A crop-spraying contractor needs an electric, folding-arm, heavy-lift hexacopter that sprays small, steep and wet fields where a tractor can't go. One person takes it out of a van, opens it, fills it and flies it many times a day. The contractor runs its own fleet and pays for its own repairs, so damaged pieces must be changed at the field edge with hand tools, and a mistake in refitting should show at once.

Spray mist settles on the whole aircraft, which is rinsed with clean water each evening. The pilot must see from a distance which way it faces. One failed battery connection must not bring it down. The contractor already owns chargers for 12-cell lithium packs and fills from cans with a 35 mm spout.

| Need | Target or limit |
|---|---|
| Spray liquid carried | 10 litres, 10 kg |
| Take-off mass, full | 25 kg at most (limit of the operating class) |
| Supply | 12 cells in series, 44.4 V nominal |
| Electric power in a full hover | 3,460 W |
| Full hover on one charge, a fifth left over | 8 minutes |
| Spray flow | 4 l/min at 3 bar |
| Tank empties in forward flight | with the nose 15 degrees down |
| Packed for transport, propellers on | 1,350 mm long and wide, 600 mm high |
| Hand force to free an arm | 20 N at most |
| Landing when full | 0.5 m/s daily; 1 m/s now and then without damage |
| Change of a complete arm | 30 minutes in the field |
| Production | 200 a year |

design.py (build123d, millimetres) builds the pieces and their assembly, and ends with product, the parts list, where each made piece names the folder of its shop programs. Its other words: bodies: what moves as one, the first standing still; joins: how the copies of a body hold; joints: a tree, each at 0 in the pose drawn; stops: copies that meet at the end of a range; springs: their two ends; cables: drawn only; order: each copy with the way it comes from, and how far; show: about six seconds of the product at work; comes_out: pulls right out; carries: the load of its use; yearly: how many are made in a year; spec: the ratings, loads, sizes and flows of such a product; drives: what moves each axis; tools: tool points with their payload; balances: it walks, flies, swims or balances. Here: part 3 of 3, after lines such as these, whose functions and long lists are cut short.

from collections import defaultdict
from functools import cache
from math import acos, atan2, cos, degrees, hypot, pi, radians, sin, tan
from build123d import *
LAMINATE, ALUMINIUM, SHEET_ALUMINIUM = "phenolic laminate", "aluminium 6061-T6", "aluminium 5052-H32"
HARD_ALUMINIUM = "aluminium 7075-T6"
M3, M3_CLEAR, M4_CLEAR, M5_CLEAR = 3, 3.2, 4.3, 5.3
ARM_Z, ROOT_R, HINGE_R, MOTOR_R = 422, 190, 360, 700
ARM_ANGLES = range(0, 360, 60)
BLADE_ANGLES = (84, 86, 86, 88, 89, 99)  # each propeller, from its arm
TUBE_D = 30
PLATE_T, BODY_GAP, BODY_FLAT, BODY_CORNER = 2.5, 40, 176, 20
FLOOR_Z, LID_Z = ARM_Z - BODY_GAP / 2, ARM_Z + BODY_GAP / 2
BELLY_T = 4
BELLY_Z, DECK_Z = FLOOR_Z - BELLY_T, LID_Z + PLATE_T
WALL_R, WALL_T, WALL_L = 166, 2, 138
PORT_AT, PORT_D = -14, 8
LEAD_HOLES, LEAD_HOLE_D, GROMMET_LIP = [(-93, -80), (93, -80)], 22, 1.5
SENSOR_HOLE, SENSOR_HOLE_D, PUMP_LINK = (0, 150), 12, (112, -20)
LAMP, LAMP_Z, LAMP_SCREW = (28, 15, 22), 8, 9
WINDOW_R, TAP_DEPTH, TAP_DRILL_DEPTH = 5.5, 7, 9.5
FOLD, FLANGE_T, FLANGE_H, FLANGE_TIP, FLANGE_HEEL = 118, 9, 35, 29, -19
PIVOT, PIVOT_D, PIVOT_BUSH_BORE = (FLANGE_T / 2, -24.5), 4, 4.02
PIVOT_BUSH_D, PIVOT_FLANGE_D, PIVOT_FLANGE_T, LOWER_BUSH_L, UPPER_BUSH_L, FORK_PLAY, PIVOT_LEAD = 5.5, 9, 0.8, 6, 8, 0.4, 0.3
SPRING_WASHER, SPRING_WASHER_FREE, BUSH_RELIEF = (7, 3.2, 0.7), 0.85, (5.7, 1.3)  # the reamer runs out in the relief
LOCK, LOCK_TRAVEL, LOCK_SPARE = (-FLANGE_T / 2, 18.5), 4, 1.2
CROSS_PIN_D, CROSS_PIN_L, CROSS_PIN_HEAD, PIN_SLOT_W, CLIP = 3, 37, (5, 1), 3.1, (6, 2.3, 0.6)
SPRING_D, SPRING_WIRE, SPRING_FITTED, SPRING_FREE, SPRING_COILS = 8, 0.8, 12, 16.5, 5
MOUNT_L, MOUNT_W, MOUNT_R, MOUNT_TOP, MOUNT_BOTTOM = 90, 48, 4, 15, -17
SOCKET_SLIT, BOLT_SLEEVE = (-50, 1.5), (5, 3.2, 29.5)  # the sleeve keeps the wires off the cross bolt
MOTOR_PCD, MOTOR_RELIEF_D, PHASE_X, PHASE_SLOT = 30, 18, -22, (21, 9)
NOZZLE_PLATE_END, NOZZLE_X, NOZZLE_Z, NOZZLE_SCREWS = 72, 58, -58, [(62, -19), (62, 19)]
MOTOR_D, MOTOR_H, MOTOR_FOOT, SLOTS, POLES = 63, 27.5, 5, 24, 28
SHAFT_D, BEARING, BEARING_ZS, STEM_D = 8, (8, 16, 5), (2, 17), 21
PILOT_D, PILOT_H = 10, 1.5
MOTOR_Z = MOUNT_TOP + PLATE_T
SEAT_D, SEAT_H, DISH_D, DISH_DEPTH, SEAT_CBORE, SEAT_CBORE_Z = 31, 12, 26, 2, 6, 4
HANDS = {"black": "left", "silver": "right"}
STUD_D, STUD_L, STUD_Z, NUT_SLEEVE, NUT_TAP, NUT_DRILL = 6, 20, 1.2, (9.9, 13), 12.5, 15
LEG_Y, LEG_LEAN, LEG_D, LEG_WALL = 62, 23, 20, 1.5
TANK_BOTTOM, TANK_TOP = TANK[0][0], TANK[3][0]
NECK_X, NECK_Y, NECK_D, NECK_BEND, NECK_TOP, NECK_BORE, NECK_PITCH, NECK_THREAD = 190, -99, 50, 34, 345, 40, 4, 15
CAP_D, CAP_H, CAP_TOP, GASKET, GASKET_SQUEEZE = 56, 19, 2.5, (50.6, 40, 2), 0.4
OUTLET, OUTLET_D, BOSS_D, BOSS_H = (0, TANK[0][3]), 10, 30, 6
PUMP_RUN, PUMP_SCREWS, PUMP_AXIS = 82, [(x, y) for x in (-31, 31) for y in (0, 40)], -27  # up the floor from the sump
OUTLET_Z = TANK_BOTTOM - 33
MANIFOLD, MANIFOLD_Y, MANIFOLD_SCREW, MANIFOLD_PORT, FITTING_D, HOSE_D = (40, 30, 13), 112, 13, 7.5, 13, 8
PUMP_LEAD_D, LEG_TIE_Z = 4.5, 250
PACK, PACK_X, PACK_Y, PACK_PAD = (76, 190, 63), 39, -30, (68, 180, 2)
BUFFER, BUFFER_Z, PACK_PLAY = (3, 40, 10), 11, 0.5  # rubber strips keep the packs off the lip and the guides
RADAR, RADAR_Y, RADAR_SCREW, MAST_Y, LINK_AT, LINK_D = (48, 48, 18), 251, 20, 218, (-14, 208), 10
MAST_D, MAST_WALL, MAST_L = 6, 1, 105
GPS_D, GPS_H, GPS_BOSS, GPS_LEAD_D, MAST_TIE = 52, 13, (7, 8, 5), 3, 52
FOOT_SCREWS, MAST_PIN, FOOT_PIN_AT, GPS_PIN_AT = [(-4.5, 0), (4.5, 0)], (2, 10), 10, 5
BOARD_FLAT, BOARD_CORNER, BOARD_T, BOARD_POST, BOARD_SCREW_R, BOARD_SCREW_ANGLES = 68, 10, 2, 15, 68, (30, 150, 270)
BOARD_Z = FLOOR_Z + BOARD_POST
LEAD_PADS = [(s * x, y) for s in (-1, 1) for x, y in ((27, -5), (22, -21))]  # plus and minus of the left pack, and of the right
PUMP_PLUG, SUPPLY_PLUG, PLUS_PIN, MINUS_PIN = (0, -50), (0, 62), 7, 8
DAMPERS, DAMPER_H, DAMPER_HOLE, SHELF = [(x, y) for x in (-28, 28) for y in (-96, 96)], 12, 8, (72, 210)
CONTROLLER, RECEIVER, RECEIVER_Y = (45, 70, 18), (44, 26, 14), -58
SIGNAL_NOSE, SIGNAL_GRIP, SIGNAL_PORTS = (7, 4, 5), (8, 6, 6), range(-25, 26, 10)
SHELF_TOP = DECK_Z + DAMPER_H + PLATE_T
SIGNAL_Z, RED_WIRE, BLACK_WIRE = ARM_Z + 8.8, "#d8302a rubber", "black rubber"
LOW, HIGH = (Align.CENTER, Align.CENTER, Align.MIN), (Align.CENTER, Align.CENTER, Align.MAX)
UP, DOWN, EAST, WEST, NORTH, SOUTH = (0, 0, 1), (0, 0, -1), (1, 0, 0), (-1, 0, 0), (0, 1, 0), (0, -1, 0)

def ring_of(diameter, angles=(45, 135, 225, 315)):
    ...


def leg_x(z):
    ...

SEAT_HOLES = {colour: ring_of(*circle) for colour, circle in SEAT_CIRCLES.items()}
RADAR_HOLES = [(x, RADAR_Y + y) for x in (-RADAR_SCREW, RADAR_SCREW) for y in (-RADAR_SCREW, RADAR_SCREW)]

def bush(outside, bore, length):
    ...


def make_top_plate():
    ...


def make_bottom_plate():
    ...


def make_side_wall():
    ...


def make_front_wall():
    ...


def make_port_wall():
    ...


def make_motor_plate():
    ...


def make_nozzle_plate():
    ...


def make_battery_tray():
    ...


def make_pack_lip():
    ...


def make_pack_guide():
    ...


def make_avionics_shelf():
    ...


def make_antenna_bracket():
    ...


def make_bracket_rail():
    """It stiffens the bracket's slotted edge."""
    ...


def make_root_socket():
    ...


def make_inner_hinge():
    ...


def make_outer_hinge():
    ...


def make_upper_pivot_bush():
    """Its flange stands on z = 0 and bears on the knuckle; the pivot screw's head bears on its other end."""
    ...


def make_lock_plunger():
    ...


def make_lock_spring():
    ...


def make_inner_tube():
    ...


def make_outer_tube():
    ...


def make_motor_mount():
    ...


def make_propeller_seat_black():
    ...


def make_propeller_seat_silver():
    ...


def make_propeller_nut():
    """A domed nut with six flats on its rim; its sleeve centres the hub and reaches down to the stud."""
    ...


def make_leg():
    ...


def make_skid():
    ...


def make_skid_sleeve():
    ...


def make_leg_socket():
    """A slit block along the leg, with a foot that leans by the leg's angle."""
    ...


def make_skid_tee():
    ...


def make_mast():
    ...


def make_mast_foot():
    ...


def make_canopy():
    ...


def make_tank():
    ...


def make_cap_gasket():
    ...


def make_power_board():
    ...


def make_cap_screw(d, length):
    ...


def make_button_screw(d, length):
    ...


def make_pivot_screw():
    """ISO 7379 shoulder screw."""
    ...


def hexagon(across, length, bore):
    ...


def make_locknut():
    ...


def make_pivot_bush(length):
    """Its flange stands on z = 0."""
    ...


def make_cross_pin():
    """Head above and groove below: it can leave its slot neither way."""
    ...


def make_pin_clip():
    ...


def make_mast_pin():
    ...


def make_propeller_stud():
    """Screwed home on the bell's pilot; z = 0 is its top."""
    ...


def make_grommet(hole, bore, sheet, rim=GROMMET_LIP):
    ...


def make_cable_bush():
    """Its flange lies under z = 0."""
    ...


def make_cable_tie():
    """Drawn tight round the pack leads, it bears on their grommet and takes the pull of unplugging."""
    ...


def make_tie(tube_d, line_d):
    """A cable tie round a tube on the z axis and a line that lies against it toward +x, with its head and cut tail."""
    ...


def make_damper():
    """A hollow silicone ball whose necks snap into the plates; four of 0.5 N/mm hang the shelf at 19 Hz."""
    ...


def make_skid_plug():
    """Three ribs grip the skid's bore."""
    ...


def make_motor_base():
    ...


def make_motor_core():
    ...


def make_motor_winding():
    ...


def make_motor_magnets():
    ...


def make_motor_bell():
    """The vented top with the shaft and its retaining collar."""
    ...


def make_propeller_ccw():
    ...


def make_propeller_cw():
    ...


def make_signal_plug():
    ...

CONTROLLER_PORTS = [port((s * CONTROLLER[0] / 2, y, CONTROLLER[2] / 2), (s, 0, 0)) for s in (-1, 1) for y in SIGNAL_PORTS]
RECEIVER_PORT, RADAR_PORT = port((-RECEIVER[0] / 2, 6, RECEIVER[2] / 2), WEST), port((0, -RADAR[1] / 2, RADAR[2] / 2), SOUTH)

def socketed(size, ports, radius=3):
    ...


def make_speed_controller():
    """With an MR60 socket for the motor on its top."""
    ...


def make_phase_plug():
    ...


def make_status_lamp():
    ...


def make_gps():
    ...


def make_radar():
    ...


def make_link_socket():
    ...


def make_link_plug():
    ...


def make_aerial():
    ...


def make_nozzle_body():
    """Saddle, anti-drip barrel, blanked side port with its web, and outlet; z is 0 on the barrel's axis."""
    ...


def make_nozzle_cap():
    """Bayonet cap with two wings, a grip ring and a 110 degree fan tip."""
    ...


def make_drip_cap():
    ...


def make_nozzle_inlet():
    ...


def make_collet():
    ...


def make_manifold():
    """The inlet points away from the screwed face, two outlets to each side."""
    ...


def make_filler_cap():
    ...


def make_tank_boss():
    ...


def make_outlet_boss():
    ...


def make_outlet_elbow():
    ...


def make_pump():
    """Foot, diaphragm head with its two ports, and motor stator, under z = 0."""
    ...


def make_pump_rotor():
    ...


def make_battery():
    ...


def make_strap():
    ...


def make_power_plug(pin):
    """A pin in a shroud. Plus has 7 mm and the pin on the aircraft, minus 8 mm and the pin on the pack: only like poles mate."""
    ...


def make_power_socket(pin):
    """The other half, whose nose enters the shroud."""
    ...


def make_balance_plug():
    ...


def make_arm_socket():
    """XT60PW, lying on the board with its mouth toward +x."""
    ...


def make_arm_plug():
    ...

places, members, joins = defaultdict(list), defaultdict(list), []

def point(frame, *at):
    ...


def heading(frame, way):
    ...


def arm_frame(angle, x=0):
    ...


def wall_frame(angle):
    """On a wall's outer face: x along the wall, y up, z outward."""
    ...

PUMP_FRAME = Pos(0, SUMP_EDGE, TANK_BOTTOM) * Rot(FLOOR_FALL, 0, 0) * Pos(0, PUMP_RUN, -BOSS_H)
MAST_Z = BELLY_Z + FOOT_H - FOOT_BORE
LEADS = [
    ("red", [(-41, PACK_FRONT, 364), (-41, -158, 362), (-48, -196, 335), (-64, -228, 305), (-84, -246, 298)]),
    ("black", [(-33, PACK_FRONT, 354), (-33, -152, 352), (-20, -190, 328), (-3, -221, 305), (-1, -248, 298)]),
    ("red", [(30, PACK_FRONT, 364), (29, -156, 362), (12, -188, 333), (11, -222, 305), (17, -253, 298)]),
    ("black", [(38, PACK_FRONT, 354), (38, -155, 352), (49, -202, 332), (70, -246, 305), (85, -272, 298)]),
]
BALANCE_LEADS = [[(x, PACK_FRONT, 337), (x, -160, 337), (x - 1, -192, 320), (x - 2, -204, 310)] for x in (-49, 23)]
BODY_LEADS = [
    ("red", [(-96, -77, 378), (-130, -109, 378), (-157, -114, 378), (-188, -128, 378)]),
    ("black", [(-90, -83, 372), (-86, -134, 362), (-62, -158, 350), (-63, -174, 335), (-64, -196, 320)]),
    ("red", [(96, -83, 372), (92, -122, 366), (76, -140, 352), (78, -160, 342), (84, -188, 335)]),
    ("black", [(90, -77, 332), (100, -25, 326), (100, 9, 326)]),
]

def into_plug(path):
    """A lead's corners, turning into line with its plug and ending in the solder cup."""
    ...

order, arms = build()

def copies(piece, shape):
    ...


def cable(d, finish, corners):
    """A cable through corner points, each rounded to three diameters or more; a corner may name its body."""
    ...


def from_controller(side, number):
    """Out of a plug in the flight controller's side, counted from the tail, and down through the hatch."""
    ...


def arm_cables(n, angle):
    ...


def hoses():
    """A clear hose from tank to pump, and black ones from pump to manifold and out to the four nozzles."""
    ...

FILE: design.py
def body_cables():
    top, high, finish = BOARD_Z + BOARD_T, LID_Z - 3.5, {"red": RED_WIRE, "black": BLACK_WIRE}
    leads = [cable(6, finish[colour], into_plug(path)) for colour, path in LEADS] + [cable(3, BLACK_WIRE, path[:-1]) for path in BALANCE_LEADS]
    leads += [cable(6, finish[colour], [(*pad, top), (*pad, high), (*path[0][:2], high), *into_plug(path)]) for pad, (colour, path) in zip(LEAD_PADS, BODY_LEADS)]
    under, mast, antenna = BELLY_Z - 22, MAST_Y - (MAST_D + GPS_LEAD_D) / 2, MAST_Z + MAST_L + GPS_BOSS[2]
    boss, radar = MAST_Y - GPS_D / 2 - GPS_BOSS[1], point(Pos(0, RADAR_Y, BELLY_Z - PLATE_T) * Rot(0, 180, 0) * RADAR_PORT, 0, 0, SIGNAL_GRIP[2])
    receiver = point(Pos(0, RECEIVER_Y, SHELF_TOP) * RECEIVER_PORT, 0, 0, SIGNAL_GRIP[2])
    to_link = lambda d: [(PUMP_LINK[0] + d, PUMP_LINK[1], SIGNAL_Z), (PUMP_LINK[0] + d, PUMP_LINK[1], BELLY_Z + 10)]
    on_leg = lambda z: (leg_x(z), (LEG_D + PUMP_LEAD_D) / 2 - LEG_Y, z)
    to_sensors = lambda x: [(x, 110, SIGNAL_Z), (x, SENSOR_HOLE[1], SIGNAL_Z)]
    leads += [
        cable(3.5, BLACK_WIRE, [(*PUMP_PLUG, top), (*PUMP_PLUG, SIGNAL_Z), *to_link(-1.5)]),
        cable(2, BLACK_WIRE, [*from_controller(1, 0), *to_link(2)]),
        cable(PUMP_LEAD_D, BLACK_WIRE, [(*PUMP_LINK, BELLY_Z - 36), (*PUMP_LINK, 342), (178, -2, 362), (184, -36, 318), on_leg(LEG_TIE_Z + 22), on_leg(LEG_TIE_Z - 40),
                                        (110, 40, 130), point(PUMP_FRAME, 50, 12, PUMP_AXIS), point(PUMP_FRAME, 22, 12, PUMP_AXIS)]),
        cable(3, RED_WIRE, [*from_controller(1, 5), (*SUPPLY_PLUG, SIGNAL_Z), (*SUPPLY_PLUG, top)]),
        cable(2.5, BLACK_WIRE, [*from_controller(1, 4), *to_sensors(1.4), (1.4, SENSOR_HOLE[1], under + 4), (0, radar[1] - 15, radar[2]), radar]),
        cable(2.5, BLACK_WIRE, [*from_controller(-1, 5), *to_sensors(-1.4), (-1.4, SENSOR_HOLE[1], under), (*LINK_AT, under), (*LINK_AT, BELLY_Z - 10)]),
        cable(GPS_LEAD_D, BLACK_WIRE, [(*LINK_AT, BELLY_Z + 36), (*LINK_AT, BELLY_Z + 40), (0, mast, BELLY_Z + MAST_TIE - 6), (0, mast, antenna - 55),
                                       (0, boss - 12, antenna - 20), (0, boss - 12, antenna), (0, boss, antenna)]),
        cable(2.5, BLACK_WIRE, [*from_controller(-1, 1), (0, -110, SIGNAL_Z), point(wall_frame(270), 0, LAMP_Z, 0)]),
        cable(2.5, BLACK_WIRE, [*from_controller(-1, 0)[:2], (-SHELF[0] / 2 - 11, *receiver[1:]), receiver]),
        cable(1.8, BLACK_WIRE, [(-RECEIVER[0] / 2, RECEIVER_Y - 6, SHELF_TOP + 7), (-58, RECEIVER_Y - 6, SHELF_TOP + 7), (-58, -34, LID_Z + 10), (-58, -20, high),
                                point(wall_frame(150), PORT_AT, 6, -55), point(wall_frame(150), PORT_AT, 0, -25), point(wall_frame(150), PORT_AT, 0, -WALL_T - 5)]),
    ]
    return leads


if __name__ == "__main__":
    root_socket, inner_hinge, outer_hinge = make_root_socket(), make_inner_hinge(), make_outer_hinge()
    nut, stud, collet = make_propeller_nut(), make_propeller_stud(), make_collet()
    assembly = Compound(children=[
        *copies("Top plate", make_top_plate()),  # Top plate
        *copies("Bottom plate", make_bottom_plate()),  # Bottom plate
        *copies("Side wall", make_side_wall()),  # Side wall
        *copies("Front wall", make_front_wall()),  # Front wall
        *copies("Port wall", make_port_wall()),  # Port wall
        *copies("Canopy", make_canopy()),  # Canopy
        *copies("Root socket black", root_socket),  # Root socket black
        *copies("Root socket red", root_socket),  # Root socket red
        *copies("Inner tube", make_inner_tube()),  # Inner tube
        *copies("Outer tube", make_outer_tube()),  # Outer tube
        *copies("Cable bush", make_cable_bush()),  # Cable bush
        *copies("Inner hinge black", inner_hinge),  # Inner hinge black
        *copies("Inner hinge red", inner_hinge),  # Inner hinge red
        *copies("Outer hinge black", outer_hinge),  # Outer hinge black
        *copies("Outer hinge red", outer_hinge),  # Outer hinge red
        *copies("Pivot screw", make_pivot_screw()),  # Pivot screw
        *copies("Lower pivot bush", make_pivot_bush(LOWER_BUSH_L)),  # Lower pivot bush
        *copies("Upper pivot bush", make_upper_pivot_bush()),  # Upper pivot bush
        *copies("Pivot spring washer", bush(*SPRING_WASHER)),  # Pivot spring washer
        *copies("Lock plunger", make_lock_plunger()),  # Lock plunger
        *copies("Lock spring", make_lock_spring()),  # Lock spring
        *copies("Cross pin", make_cross_pin()),  # Cross pin
        *copies("Pin clip", make_pin_clip()),  # Pin clip
        *copies("Motor mount", make_motor_mount()),  # Motor mount
        *copies("Motor plate", make_motor_plate()),  # Motor plate
        *copies("Motor washer", bush(9, M4_CLEAR, 0.8)),  # Motor washer
        *copies("Bolt sleeve", bush(*BOLT_SLEEVE)),  # Bolt sleeve
        *copies("Speed controller", make_speed_controller()),  # Speed controller
        *copies("Phase plug", make_phase_plug()),  # Phase plug
        *copies("Motor base", make_motor_base()),  # Motor base
        *copies("Motor core", make_motor_core()),  # Motor core
        *copies("Motor winding", make_motor_winding()),  # Motor winding
        *copies("Motor magnets", make_motor_magnets()),  # Motor magnets
        *copies("Motor bell", make_motor_bell()),  # Motor bell
        *copies("Motor bearing outer ring", bush(BEARING[1], 10.7, BEARING[2])),  # Motor bearing outer ring
        *copies("Motor bearing inner ring", bush(10.6, BEARING[0], BEARING[2])),  # Motor bearing inner ring
        *copies("Propeller seat black", make_propeller_seat_black()),  # Propeller seat black
        *copies("Propeller seat silver", make_propeller_seat_silver()),  # Propeller seat silver
        *copies("Propeller CW", make_propeller_cw()),  # Propeller CW
        *copies("Propeller CCW", make_propeller_ccw()),  # Propeller CCW
        *copies("Propeller stud left", stud),  # Propeller stud left
        *copies("Propeller stud right", stud),  # Propeller stud right
        *copies("Propeller nut black", nut),  # Propeller nut black
        *copies("Propeller nut silver", nut),  # Propeller nut silver
        *copies("Nozzle plate", make_nozzle_plate()),  # Nozzle plate
        *copies("Nozzle body", make_nozzle_body()),  # Nozzle body
        *copies("Nozzle cap", make_nozzle_cap()),  # Nozzle cap
        *copies("Drip cap", make_drip_cap()),  # Drip cap
        *copies("Nozzle inlet", make_nozzle_inlet()),  # Nozzle inlet
        *copies("Nozzle collet", collet),  # Nozzle collet
        *copies("Leg socket", make_leg_socket()),  # Leg socket
        *copies("Leg", make_leg()),  # Leg
        *copies("Skid tee", make_skid_tee()),  # Skid tee
        *copies("Skid", make_skid()),  # Skid

        *copies("Skid sleeve", make_skid_sleeve()),  # Skid sleeve
        *copies("Skid plug", make_skid_plug()),  # Skid plug
        *copies("Battery tray", make_battery_tray()),  # Battery tray
        *copies("Pack lip", make_pack_lip()),  # Pack lip
        *copies("Pack guide", make_pack_guide()),  # Pack guide
        *copies("Battery", make_battery()),  # Battery
        *copies("Battery pad", Box(*PACK_PAD, align=LOW)),  # Battery pad
        *copies("Battery buffer", Box(*BUFFER)),  # Battery buffer
        *copies("Battery strap", make_strap()),  # Battery strap
        *copies("Power plug red", make_power_plug(PLUS_PIN)),  # Power plug red
        *copies("Power plug black", make_power_plug(MINUS_PIN)),  # Power plug black
        *copies("Power socket red", make_power_socket(PLUS_PIN)),  # Power socket red
        *copies("Power socket black", make_power_socket(MINUS_PIN)),  # Power socket black
        *copies("Balance plug", make_balance_plug()),  # Balance plug
        *copies("Tank", make_tank()),  # Tank
        *copies("Neck ring", bush(NECK_D, NECK_BORE, NECK_THREAD)),  # Neck ring
        *copies("Filler cap", make_filler_cap()),  # Filler cap
        *copies("Cap gasket", make_cap_gasket()),  # Cap gasket
        *copies("Tank boss", make_tank_boss()),  # Tank boss
        *copies("Outlet boss", make_outlet_boss()),  # Outlet boss
        *copies("Outlet elbow", make_outlet_elbow()),  # Outlet elbow
        *copies("Outlet collet", collet),  # Outlet collet
        *copies("Pump", make_pump()),  # Pump
        *copies("Pump rotor", make_pump_rotor()),  # Pump rotor
        *copies("Manifold", make_manifold()),  # Manifold
        *copies("Power board", make_power_board()),  # Power board
        *copies("Board post", hexagon(5.5, BOARD_POST, M3)),  # Board post
        *copies("Arm socket", make_arm_socket()),  # Arm socket
        *copies("Arm plug", make_arm_plug()),  # Arm plug
        *copies("Body standoff", hexagon(5.5, BODY_GAP, M3)),  # Body standoff
        *copies("Lead grommet", make_grommet(LEAD_HOLE_D, 18, BELLY_T)),  # Lead grommet
        *copies("Sensor grommet", make_grommet(SENSOR_HOLE_D, 6, BELLY_T, 1)),  # Sensor grommet
        *copies("Cable tie", make_cable_tie()),  # Cable tie
        *copies("Hose tie", make_tie(TUBE_D, HOSE_D)),  # Hose tie
        *copies("Leg tie", make_tie(LEG_D, PUMP_LEAD_D)),  # Leg tie
        *copies("Mast tie", make_tie(MAST_D, GPS_LEAD_D)),  # Mast tie
        *copies("Damper", make_damper()),  # Damper
        *copies("Avionics shelf", make_avionics_shelf()),  # Avionics shelf
        *copies("Flight controller", socketed(CONTROLLER, CONTROLLER_PORTS)),  # Flight controller
        *copies("Receiver", socketed(RECEIVER, [RECEIVER_PORT])),  # Receiver
        *copies("Signal plug", make_signal_plug()),  # Signal plug
        *copies("Status lamp", make_status_lamp()),  # Status lamp
        *copies("Aerial", make_aerial()),  # Aerial
        *copies("Aerial nut", hexagon(11, 2.5, PORT_D)),  # Aerial nut
        *copies("Antenna bracket", make_antenna_bracket()),  # Antenna bracket
        *copies("Bracket rail", make_bracket_rail()),  # Bracket rail
        *copies("Mast foot", make_mast_foot()),  # Mast foot
        *copies("Mast pin", make_mast_pin()),  # Mast pin
        *copies("Mast", make_mast()),  # Mast
        *copies("Satellite antenna", make_gps()),  # Satellite antenna
        *copies("Radar", make_radar()),  # Radar
        *copies("Link socket", make_link_socket()),  # Link socket
        *copies("Link plug", make_link_plug()),  # Link plug
        *copies("Link nut", hexagon(13, 2.5, LINK_D)),  # Link nut
        *copies("Canopy screw", make_button_screw(3, 10)),  # Canopy screw
        *copies("Button screw M3x5", make_button_screw(3, 5)),  # Button screw M3x5
        *copies("Button screw M3x6", make_button_screw(3, 6)),  # Button screw M3x6
        *copies("Button screw M3x8", make_button_screw(3, 8)),  # Button screw M3x8
        *copies("Button screw M3x10", make_button_screw(3, 10)),  # Button screw M3x10
        *copies("Button screw M5x8", make_button_screw(5, 8)),  # Button screw M5x8
        *copies("Cap screw M3x8", make_cap_screw(3, 8)),  # Cap screw M3x8
        *copies("Cap screw M3x10", make_cap_screw(3, 10)),  # Cap screw M3x10
        *copies("Cap screw M3x12", make_cap_screw(3, 12)),  # Cap screw M3x12
        *copies("Cap screw M3x30", make_cap_screw(3, 30)),  # Cap screw M3x30
        *copies("Cap screw M3x35", make_cap_screw(3, 35)),  # Cap screw M3x35
        *copies("Cap screw M3x40", make_cap_screw(3, 40)),  # Cap screw M3x40
        *copies("Cap screw M4x8", make_cap_screw(4, 8)),  # Cap screw M4x8
        *copies("Locknut", make_locknut()),  # Locknut
    ])


def made(piece, material, finish, **more):
    return {piece: {"folder": piece.lower().replace(" ", "_"), "material": material, "finish": finish, **more}}


def anodised(piece, material, colours):
    """One shape in several colours."""
    return {f"{piece} {c}": made(piece, material, ANODISED[c])[piece] for c in colours}


def bought(name, finish, material, grams=None, **more):
    return {"bought": name, "finish": finish, "material": material, **({"grams": grams} if grams else {}), **more}


def thread(d, pitch, start, end, male=False):
    return {"male": male, "d": d, "pitch": pitch, "from": list(start), "to": list(end)}


def tapped(points, z0, z1, d=3, pitch=0.5):
    return [thread(d, pitch, (x, y, z0), (x, y, z1)) for x, y in points]


def stud_thread(colour, z0, z1, male=False):
    return {**thread(STUD_D, 1, (0, 0, z0), (0, 0, z1), male), "left": HANDS[colour] == "left"}


CARBON, BLACK, BLACK_STAINLESS = "#2b2c2e plastic", "black plastic", "#262628 stainless steel"
ANODISED = {"black": "#1c1c1e anodised", "red": "#b5161f anodised", "silver": "aluminium", "carbon": "#2b2c2e anodised"}
MOTOR = "brushless outrunner motor 63 x 28, 24N28P, 170 rpm/V, 50 V, 40 A peak, with sealed stainless bearings 8 x 16 x 5"
NOZZLE = "spray nozzle with anti-drip valve, strainer, 110 degree fan tip and 8 mm push-in inlet"
PUMP = "diaphragm pump 5 L/min, 3.5 bar, with brushless motor 48 V 60 W and its controller"
ELBOW, LINK = "push-in elbow G1/4 x 8 with sealing ring", "sealed 4-pin panel connector"
ARM_NUMBERS, CENTRE = range(1, 7), [(0, 0)]
THRUST = 80


def parked(n):
    """The rotor angle that lays a propeller along its arm for folding."""
    return -BLADE_ANGLES[n - 1]


def arm_joints(n, angle):
    hinge, parts = arm_frame(angle, HINGE_R), arms[n - 1]
    ahead = [(n - 1 - k) % 6 + 1 for k in (1, 2, 3)]  # a motor comes to lie where the next arm stood, so those give way first
    after = {f"lock {n}": -LOCK_TRAVEL, **{f"fold {m}": -a for m, a in zip(ahead, (FOLD, 110, 90))}, **{f"rotor {m}": parked(m) - a for m, a in zip((n, *ahead), (0, 0, 0, 70))}}
    # The lock holds the straight arm, and the pivot's friction the folded one. All six are folded a little at a time
    return [
        {"name": f"lock {n}", "type": "slide", "on": "frame", "moves": f"plunger {n}", "at": point(hinge, *LOCK, 0), "axis": heading(hinge, NORTH), "range": [-LOCK_TRAVEL, 0]},
        {"name": f"fold {n}", "type": "hinge", "on": "frame", "moves": f"outer arm {n}", "at": point(hinge, *PIVOT, 0), "axis": list(UP), "range": [-FOLD, 0],
         "after": after, "holds_by": [parts["moving"], parts["pin"]]},
        {"name": f"rotor {n}", "type": "hinge", "on": f"outer arm {n}", "moves": f"rotor {n}", "at": point(hinge, MOTOR_R - HINGE_R, 0, MOTOR_Z), "axis": list(UP)},
    ]


product = {
    "name": "Folding-arm spraying hexacopter",
    "yearly": 200,
    "pieces": {
        **{k: v for piece in ("Top plate", "Bottom plate", "Side wall", "Front wall", "Port wall", "Nozzle plate", "Avionics shelf", "Antenna bracket")
           for k, v in made(piece, LAMINATE, CARBON).items()},
        **{k: v for piece in ("Inner tube", "Outer tube", "Leg", "Skid", "Motor plate") for k, v in made(piece, HARD_ALUMINIUM, ANODISED["carbon"]).items()},
        **anodised("Root socket", ALUMINIUM, ("black", "red")),
        **anodised("Inner hinge", HARD_ALUMINIUM, ("black", "red")),
        **anodised("Outer hinge", HARD_ALUMINIUM, ("black", "red")),
        **{k: v for c in HANDS for k, v in made(f"Propeller seat {c}", ALUMINIUM, ANODISED[c], threads=[stud_thread(c, SEAT_H - DISH_DEPTH, PILOT_H)]).items()},
        **{k: v for c in HANDS for k, v in made(f"Propeller nut {c}", HARD_ALUMINIUM, ANODISED[c], threads=[stud_thread(c, -NUT_SLEEVE[1], NUT_TAP - NUT_SLEEVE[1])]).items()},
        **{f"Propeller stud {side}": bought(f"stud M6 x 20 with hexagon socket, A2-70, {side}-hand thread", "stainless steel", "stainless steel",
                                            threads=[stud_thread(c, 0, -STUD_L, True)]) for c, side in HANDS.items()},
        **made("Motor mount", ALUMINIUM, ANODISED["black"]),
        **made("Battery tray", HARD_ALUMINIUM, ANODISED["black"]),
        **made("Pack lip", ALUMINIUM, ANODISED["black"]),
        **made("Pack guide", ALUMINIUM, ANODISED["black"]),
        **made("Leg socket", ALUMINIUM, ANODISED["black"]),
        **made("Skid tee", ALUMINIUM, ANODISED["black"]),
        **made("Bracket rail", SHEET_ALUMINIUM, ANODISED["black"]),
        **made("Mast", HARD_ALUMINIUM, ANODISED["black"]),
        **made("Mast foot", ALUMINIUM, ANODISED["black"]),
        **made("Upper pivot bush", "phosphor bronze", "bronze"),
        **made("Lock plunger", "stainless steel 303", "stainless steel"),
        **made("Lock spring", "stainless steel 304", "stainless steel"),
        **made("Skid sleeve", "foam", "black foam"),
        **made("Canopy", "ASA", "#f5200f plastic"),
        **made("Tank", "HDPE", "#dfe1e2 plastic"),  # undyed, with a line hot-stamped at 10 litres
        **made("Cap gasket", "rubber EPDM", "white rubber"),
        **made("Power board", "FR4", "green"),
        "Motor base": bought(MOTOR, ANODISED["black"], "aluminium", 42, threads=tapped(ring_of(MOTOR_PCD), 0, MOTOR_FOOT, 4, 0.7)),
        "Motor core": bought(MOTOR, "steel", "steel", 88),
        "Motor winding": bought(MOTOR, "copper", "copper", 58),
        "Motor magnets": bought(MOTOR, ANODISED["black"], "steel", 70),
        "Motor bell": bought(MOTOR, ANODISED["black"], "aluminium", 32, threads=tapped(SEAT_HOLES["black"] + SEAT_HOLES["silver"], MOTOR_H, MOTOR_H - 4.7)),
        "Motor bearing outer ring": bought(MOTOR, "stainless steel", "stainless steel", 2.5),
        "Motor bearing inner ring": bought(MOTOR, "stainless steel", "stainless steel", 1.5),
        "Speed controller": bought("potted brushless speed controller 12S, 50 V 60 A, with MR60 socket, on thermal tape", BLACK, "aluminium", 48),
        "Phase plug": bought("MR60 three-pole cable plug 60 A", "yellow plastic", "PA6", 4),
        "Propeller CW": bought("carbon propeller 22.5 x 8 inch on its pegged hub, clockwise", "#333437 plastic", "carbon fibre", 72),
        "Propeller CCW": bought("carbon propeller 22.5 x 8 inch on its pegged hub, anticlockwise", "#333437 plastic", "carbon fibre", 72),
        "Nozzle body": bought(NOZZLE, BLACK, "PP", 32, threads=tapped([(x - NOZZLE_X, y) for x, y in NOZZLE_SCREWS], MOUNT_BOTTOM - PLATE_T - NOZZLE_Z, MOUNT_BOTTOM - PLATE_T - NOZZLE_Z - 9)),
        "Nozzle cap": bought(NOZZLE, "#2fa877 plastic", "PP", 4),
        "Drip cap": bought(NOZZLE, "#7fd6a4 plastic", "PP", 3),
        "Nozzle inlet": bought(NOZZLE, "brass", "brass", 6),
        "Nozzle collet": bought(NOZZLE, "#2340b0 plastic", "acetal (POM)", 0.5),
        "Pump": bought(PUMP, BLACK, "PA6", 318),
        "Pump rotor": bought(PUMP, ANODISED["black"], "steel", 70),
        "Manifold": bought("push-in manifold, one inlet and four outlets 8 mm, with brass threads M3", BLACK, "acetal (POM)", 30,
                           threads=tapped([(-MANIFOLD_SCREW, 0), (MANIFOLD_SCREW, 0)], 0, TAP_DEPTH)),
        "Outlet elbow": bought(ELBOW, BLACK, "acetal (POM)", 12, threads=[thread(13.16, 1.337, (0, 0, 0), (0, 0, 8), True)]),
        "Outlet collet": bought(ELBOW, "#2340b0 plastic", "acetal (POM)", 0.5),
        "Outlet boss": bought("spin-weld tank fitting G1/4", "#dfe1e2 plastic", "HDPE", 3, threads=tapped(CENTRE, 11, 2, 13.16, 1.337)),
        "Tank boss": bought("spin-weld tank boss 30 with brass thread M5", "#dfe1e2 plastic", "HDPE", 4, threads=tapped(CENTRE, BOSS_H, 0.5, 5, 0.8)),
        "Neck ring": bought("spin-weld tank neck 50 x 4", "#dfe1e2 plastic", "HDPE", 10, threads=[thread(NECK_D, NECK_PITCH, (0, 0, NECK_THREAD), (0, 0, 0), True)]),
        "Filler cap": bought("canister cap 50 x 4 with breather membrane", "#e4e6ea plastic", "PP", 14, threads=tapped(CENTRE, CAP_TOP - CAP_H, -1, NECK_D, NECK_PITCH)),
        "Battery": bought("lithium polymer battery 12S 44.4 V 8 Ah 20C with protection and thermistor", "#303238 plastic", "PVC", 1930),
        "Battery pad": bought("self-adhesive anti-slip rubber pad 68 x 180 x 2", "black rubber", "rubber"),
        "Battery buffer": bought("self-adhesive rubber strip 40 x 10 x 3", "black rubber", "rubber"),
        "Battery strap": bought("hook-and-loop strap 20 x 550", "black fabric", "fabric", 10, flexible=True),
        "Power plug red": bought("AS150 anti-spark plug 150 A, red", "#e0352b plastic", "PA6", 11),
        "Power plug black": bought("shrouded bullet plug 8 mm 170 A, black", BLACK, "PA6", 11),
        "Power socket red": bought("AS150 socket 150 A, red", "#e0352b plastic", "PA6", 11),
        "Power socket black": bought("shrouded bullet socket 8 mm 170 A, black", BLACK, "PA6", 11),
        "Balance plug": bought("keyed two-row balance plug, 14 pins", "#b9bcc0 plastic", "PA6", 1),
        "Arm socket": bought("XT60PW board socket 60 A", "yellow plastic", "PA6", 4),
        "Arm plug": bought("XT60 cable plug 60 A", "yellow plastic", "PA6", 4),
        "Flight controller": bought("flight controller 5 V 3 W with gyros, accelerometers and barometer, on foam tape", ANODISED["black"], "aluminium", 75),
        "Receiver": bought("radio receiver 2.4 GHz 5 V, on foam tape", BLACK, "ABS", 15),
        "Signal plug": bought("keyed and latching signal plug, 4 pins", "white plastic", "PA6", 0.4),
        "Status lamp": bought("status LED module 5 V 0.5 W with USB socket", "aluminium", "aluminium", 14, threads=tapped([(-LAMP_SCREW, 0), (LAMP_SCREW, 0)], 0, 6)),
        "Satellite antenna": bought("GNSS receiver with compass 5 V", BLACK, "ABS", 35),
        "Radar": bought("radar altimeter 24 GHz 5 V, with brass threads M3", BLACK, "ABS", 60, threads=tapped([(x, y - RADAR_Y) for x, y in RADAR_HOLES], 0, 7)),
        "Link socket": bought(LINK, BLACK, "PA6", 5, threads=[thread(LINK_D, 0.75, (0, 0, 0), (0, 0, -10), True)]),
        "Link nut": bought("panel nut M10 x 0.75", "brass", "brass", 1, threads=tapped(CENTRE, 0, 2.5, LINK_D, 0.75)),
        "Link plug": bought(LINK, "#3f6fe0 plastic", "PA6", 5),
        "Aerial": bought("elbow aerial 2.4 GHz with bulkhead thread", BLACK, "ABS", 10, threads=[thread(PORT_D, 0.75, (0, 0, 0), (0, 0, -WALL_T - 5), True)]),
        "Aerial nut": bought("panel nut M8 x 0.75", "brass", "brass", 1, threads=tapped(CENTRE, 0, 2.5, PORT_D, 0.75)),
        "Damper": bought("hollow ball damper 17 x 12 for 8 mm holes, 30 Shore A, 0.5 N/mm", "black rubber", "silicone"),
        "Body standoff": bought("hexagon standoff M3 x 40", ANODISED["black"], "aluminium", threads=tapped(CENTRE, 0, BODY_GAP)),
        "Board post": bought("hexagon standoff M3 x 15", "aluminium", "aluminium", threads=tapped(CENTRE, 0, BOARD_POST)),
        "Lead grommet": bought("grommet 22 x 18, groove 4", "black rubber", "rubber"),
        "Sensor grommet": bought("grommet 12 x 6, groove 4", "black rubber", "rubber"),
        "Cable bush": bought("flanged polymer bush 20 x 23 x 11.5, ISO 3547", BLACK, "acetal (POM)"),
        "Cable tie": bought("cable tie 7.6 x 150", BLACK, "PA6"),
        "Hose tie": bought("cable tie 3.6 x 150", BLACK, "PA6"),
        "Leg tie": bought("cable tie 3.6 x 100", BLACK, "PA6"),
        "Mast tie": bought("cable tie 3.6 x 100, blue", "#2f9be8 plastic", "PA6"),
        "Bolt sleeve": bought("nylon spacer 5 x 3.2 x 29.5", BLACK, "PA6"),
        "Motor washer": {"bought": "ISO7089 M4", "finish": "stainless steel"},
        "Skid plug": bought("ribbed tube end plug 16 x 1.5", BLACK, "TPE"),
        "Pivot screw": bought("ISO 7379 shoulder screw 4 x 35, M3, stainless", "stainless steel", "stainless steel", threads=[thread(M3, 0.5, (0, 0, -FLANGE_H), (0, 0, -FLANGE_H - 7), True)]),
        "Lower pivot bush": bought(f"flanged wrapped bronze bush 4 x 5.5 x {LOWER_BUSH_L}, ISO 3547", "bronze", "phosphor bronze"),
        "Pivot spring washer": bought(f"conical spring washer DIN 6796 M3, {SPRING_WASHER_FREE} high when free", "stainless steel", "stainless spring steel 301"),
        "Cross pin": bought(f"grooved clevis pin {CROSS_PIN_D} x {CROSS_PIN_L}, hardened stainless", "stainless steel", "stainless steel"),
        "Pin clip": {"bought": f"DIN6799 {CLIP[1]}", "finish": "stainless steel"},
        "Mast pin": {"bought": "ISO2338 {}x{}".format(*MAST_PIN), "finish": "stainless steel"},
        "Locknut": {"bought": "ISO10511 M3", "finish": "stainless steel"},
        "Canopy screw": {"bought": "ISO7380 M3x10 A2", "finish": "stainless steel"},
        **{name: {"bought": f"ISO7380 {name.split()[-1]} A2", "finish": BLACK_STAINLESS} for name in places if name.startswith("Button screw")},
        **{name: {"bought": f"ISO4762 {name.split()[-1]} A2", "finish": BLACK_STAINLESS} for name in places if name.startswith("Cap screw")},
    },
    "bodies": dict(members),
    # Screws in tapped metal are set with threadlocker, which is not listed
    "joins": joins,
    "joints": [
        *[joint for n, angle in zip(ARM_NUMBERS, ARM_ANGLES) for joint in arm_joints(n, angle)],
        {"name": "pump", "type": "hinge", "on": "frame", "moves": "pump rotor", "at": point(PUMP_FRAME, 0, 0, PUMP_AXIS), "axis": heading(PUMP_FRAME, NORTH)},
        *[{"name": f"cap {n}", "type": "screw", "on": "frame", "moves": f"cap {n}", "at": [x, NECK_Y, NECK_TOP], "axis": list(UP),
           "pitch": NECK_PITCH, "range": [0, 1440], "comes_out": True} for n, x in enumerate((-NECK_X, NECK_X), 1)],
    ],
    "stops": [stop for n, parts in zip(ARM_NUMBERS, arms) for stop in (
        *[{"joint": f"fold {n}", "at": at, "between": [parts["moving"], parts["fixed"]]} for at in (-FOLD, 0)],
        *[{"joint": f"lock {n}", "at": at, "between": [parts["pin"], parts[half]]} for at, half in ((-LOCK_TRAVEL, "fixed"), (0, "moving"))])],
    "springs": [{"copy": parts["spring"], "from": ["frame", point(arm_frame(angle, HINGE_R), LOCK[0], FLANGE_TIP, 0)],
                 "to": [f"plunger {n}", point(arm_frame(angle, HINGE_R), LOCK[0], FLANGE_TIP + SPRING_FITTED, 0)]} for n, angle, parts in zip(ARM_NUMBERS, ARM_ANGLES, arms)],
    "drives": [
        *[{"joint": f"rotor {n}", "by": [f"Motor core-{n}", f"Motor magnets-{n}"], "rated": 1.2, "peak": 2.2, "speed": 38400} for n in ARM_NUMBERS],
        {"joint": "pump", "by": ["Pump-1", "Pump rotor-1"], "rated": 0.15, "peak": 0.3, "speed": 18000},
    ],
    "tools": [{"on": "Tank-1", "at": [0, 0, 240], "payload_kg": 10}],  # the payload is the liquid in the tank
    "carries": [{"on": ["Tank-1"], "newtons": 100}],
    "balances": True,
    # 44.4 V, 78 A in hover: two 12S packs in parallel. Full throttle would take 241 A, but the flight controller holds each pack to 100 A.
    # Each has its own 8 AWG leads, keyed plugs (150 A and 170 A; the main switch, parted), and 125 A fuse and current shunt on the power board;
    # either pack alone holds a hover
    #   rotors 1 to 6: a 50 A fuse and an XT60 each, two 14 AWG wires to the 60 A speed controller, an MR60 and three phase leads to the winding,
    #   40 A peak; no brakes, no encoders
    #   pump: 3 A fuse, XT30, twin lead to the sealed connector in the bottom plate, four-core lead to its own controller, 1.4 A
    # 5 V, 3 A: 1 A fuse and step-down converter on the power board, four-core lead to the flight controller: supply, and a data pair (I2C) with
    # the voltage and current of each pack
    #   flight controller: a keyed plug for each lead; a signal pair to each speed controller and to the pump; supply and data to receiver, status lamp,
    #   radar and satellite antenna
    # Stop: the transmitter's switch, through aerial and receiver, cuts all six throttle signals
    "cables": [*[wire for n, angle in zip(ARM_NUMBERS, ARM_ANGLES) for wire in arm_cables(n, angle)], *body_cables(), *hoses()],
    "order": order,
    "show": [
        {"move": {**{f"rotor {n}": parked(n) + (-1) ** n * 1440 for n in ARM_NUMBERS}, "pump": 1440}, "seconds": 3, "steady": True},
        {"move": {f"lock {n}": -LOCK_TRAVEL for n in ARM_NUMBERS}, "seconds": 0.4},
        {"move": {f"fold {n}": -FOLD for n in ARM_NUMBERS}, "seconds": 2.5},
    ],
    "spec": {"grams": 13500, "volts": 44.4, "watts": 3460,
             "loads": [{"on": "Motor plate-1", "newtons": THRUST, "way": list(UP), "at": [MOTOR_R, 0, ARM_Z + MOTOR_Z]}],
             "flows": [{"of": "water", "bar": 0.02, "in": [*OUTLET, TANK_BOTTOM + 20], "out": [OUTLET[0], OUTLET[1] - 10, OUTLET_Z], "bore": 6}]},
}
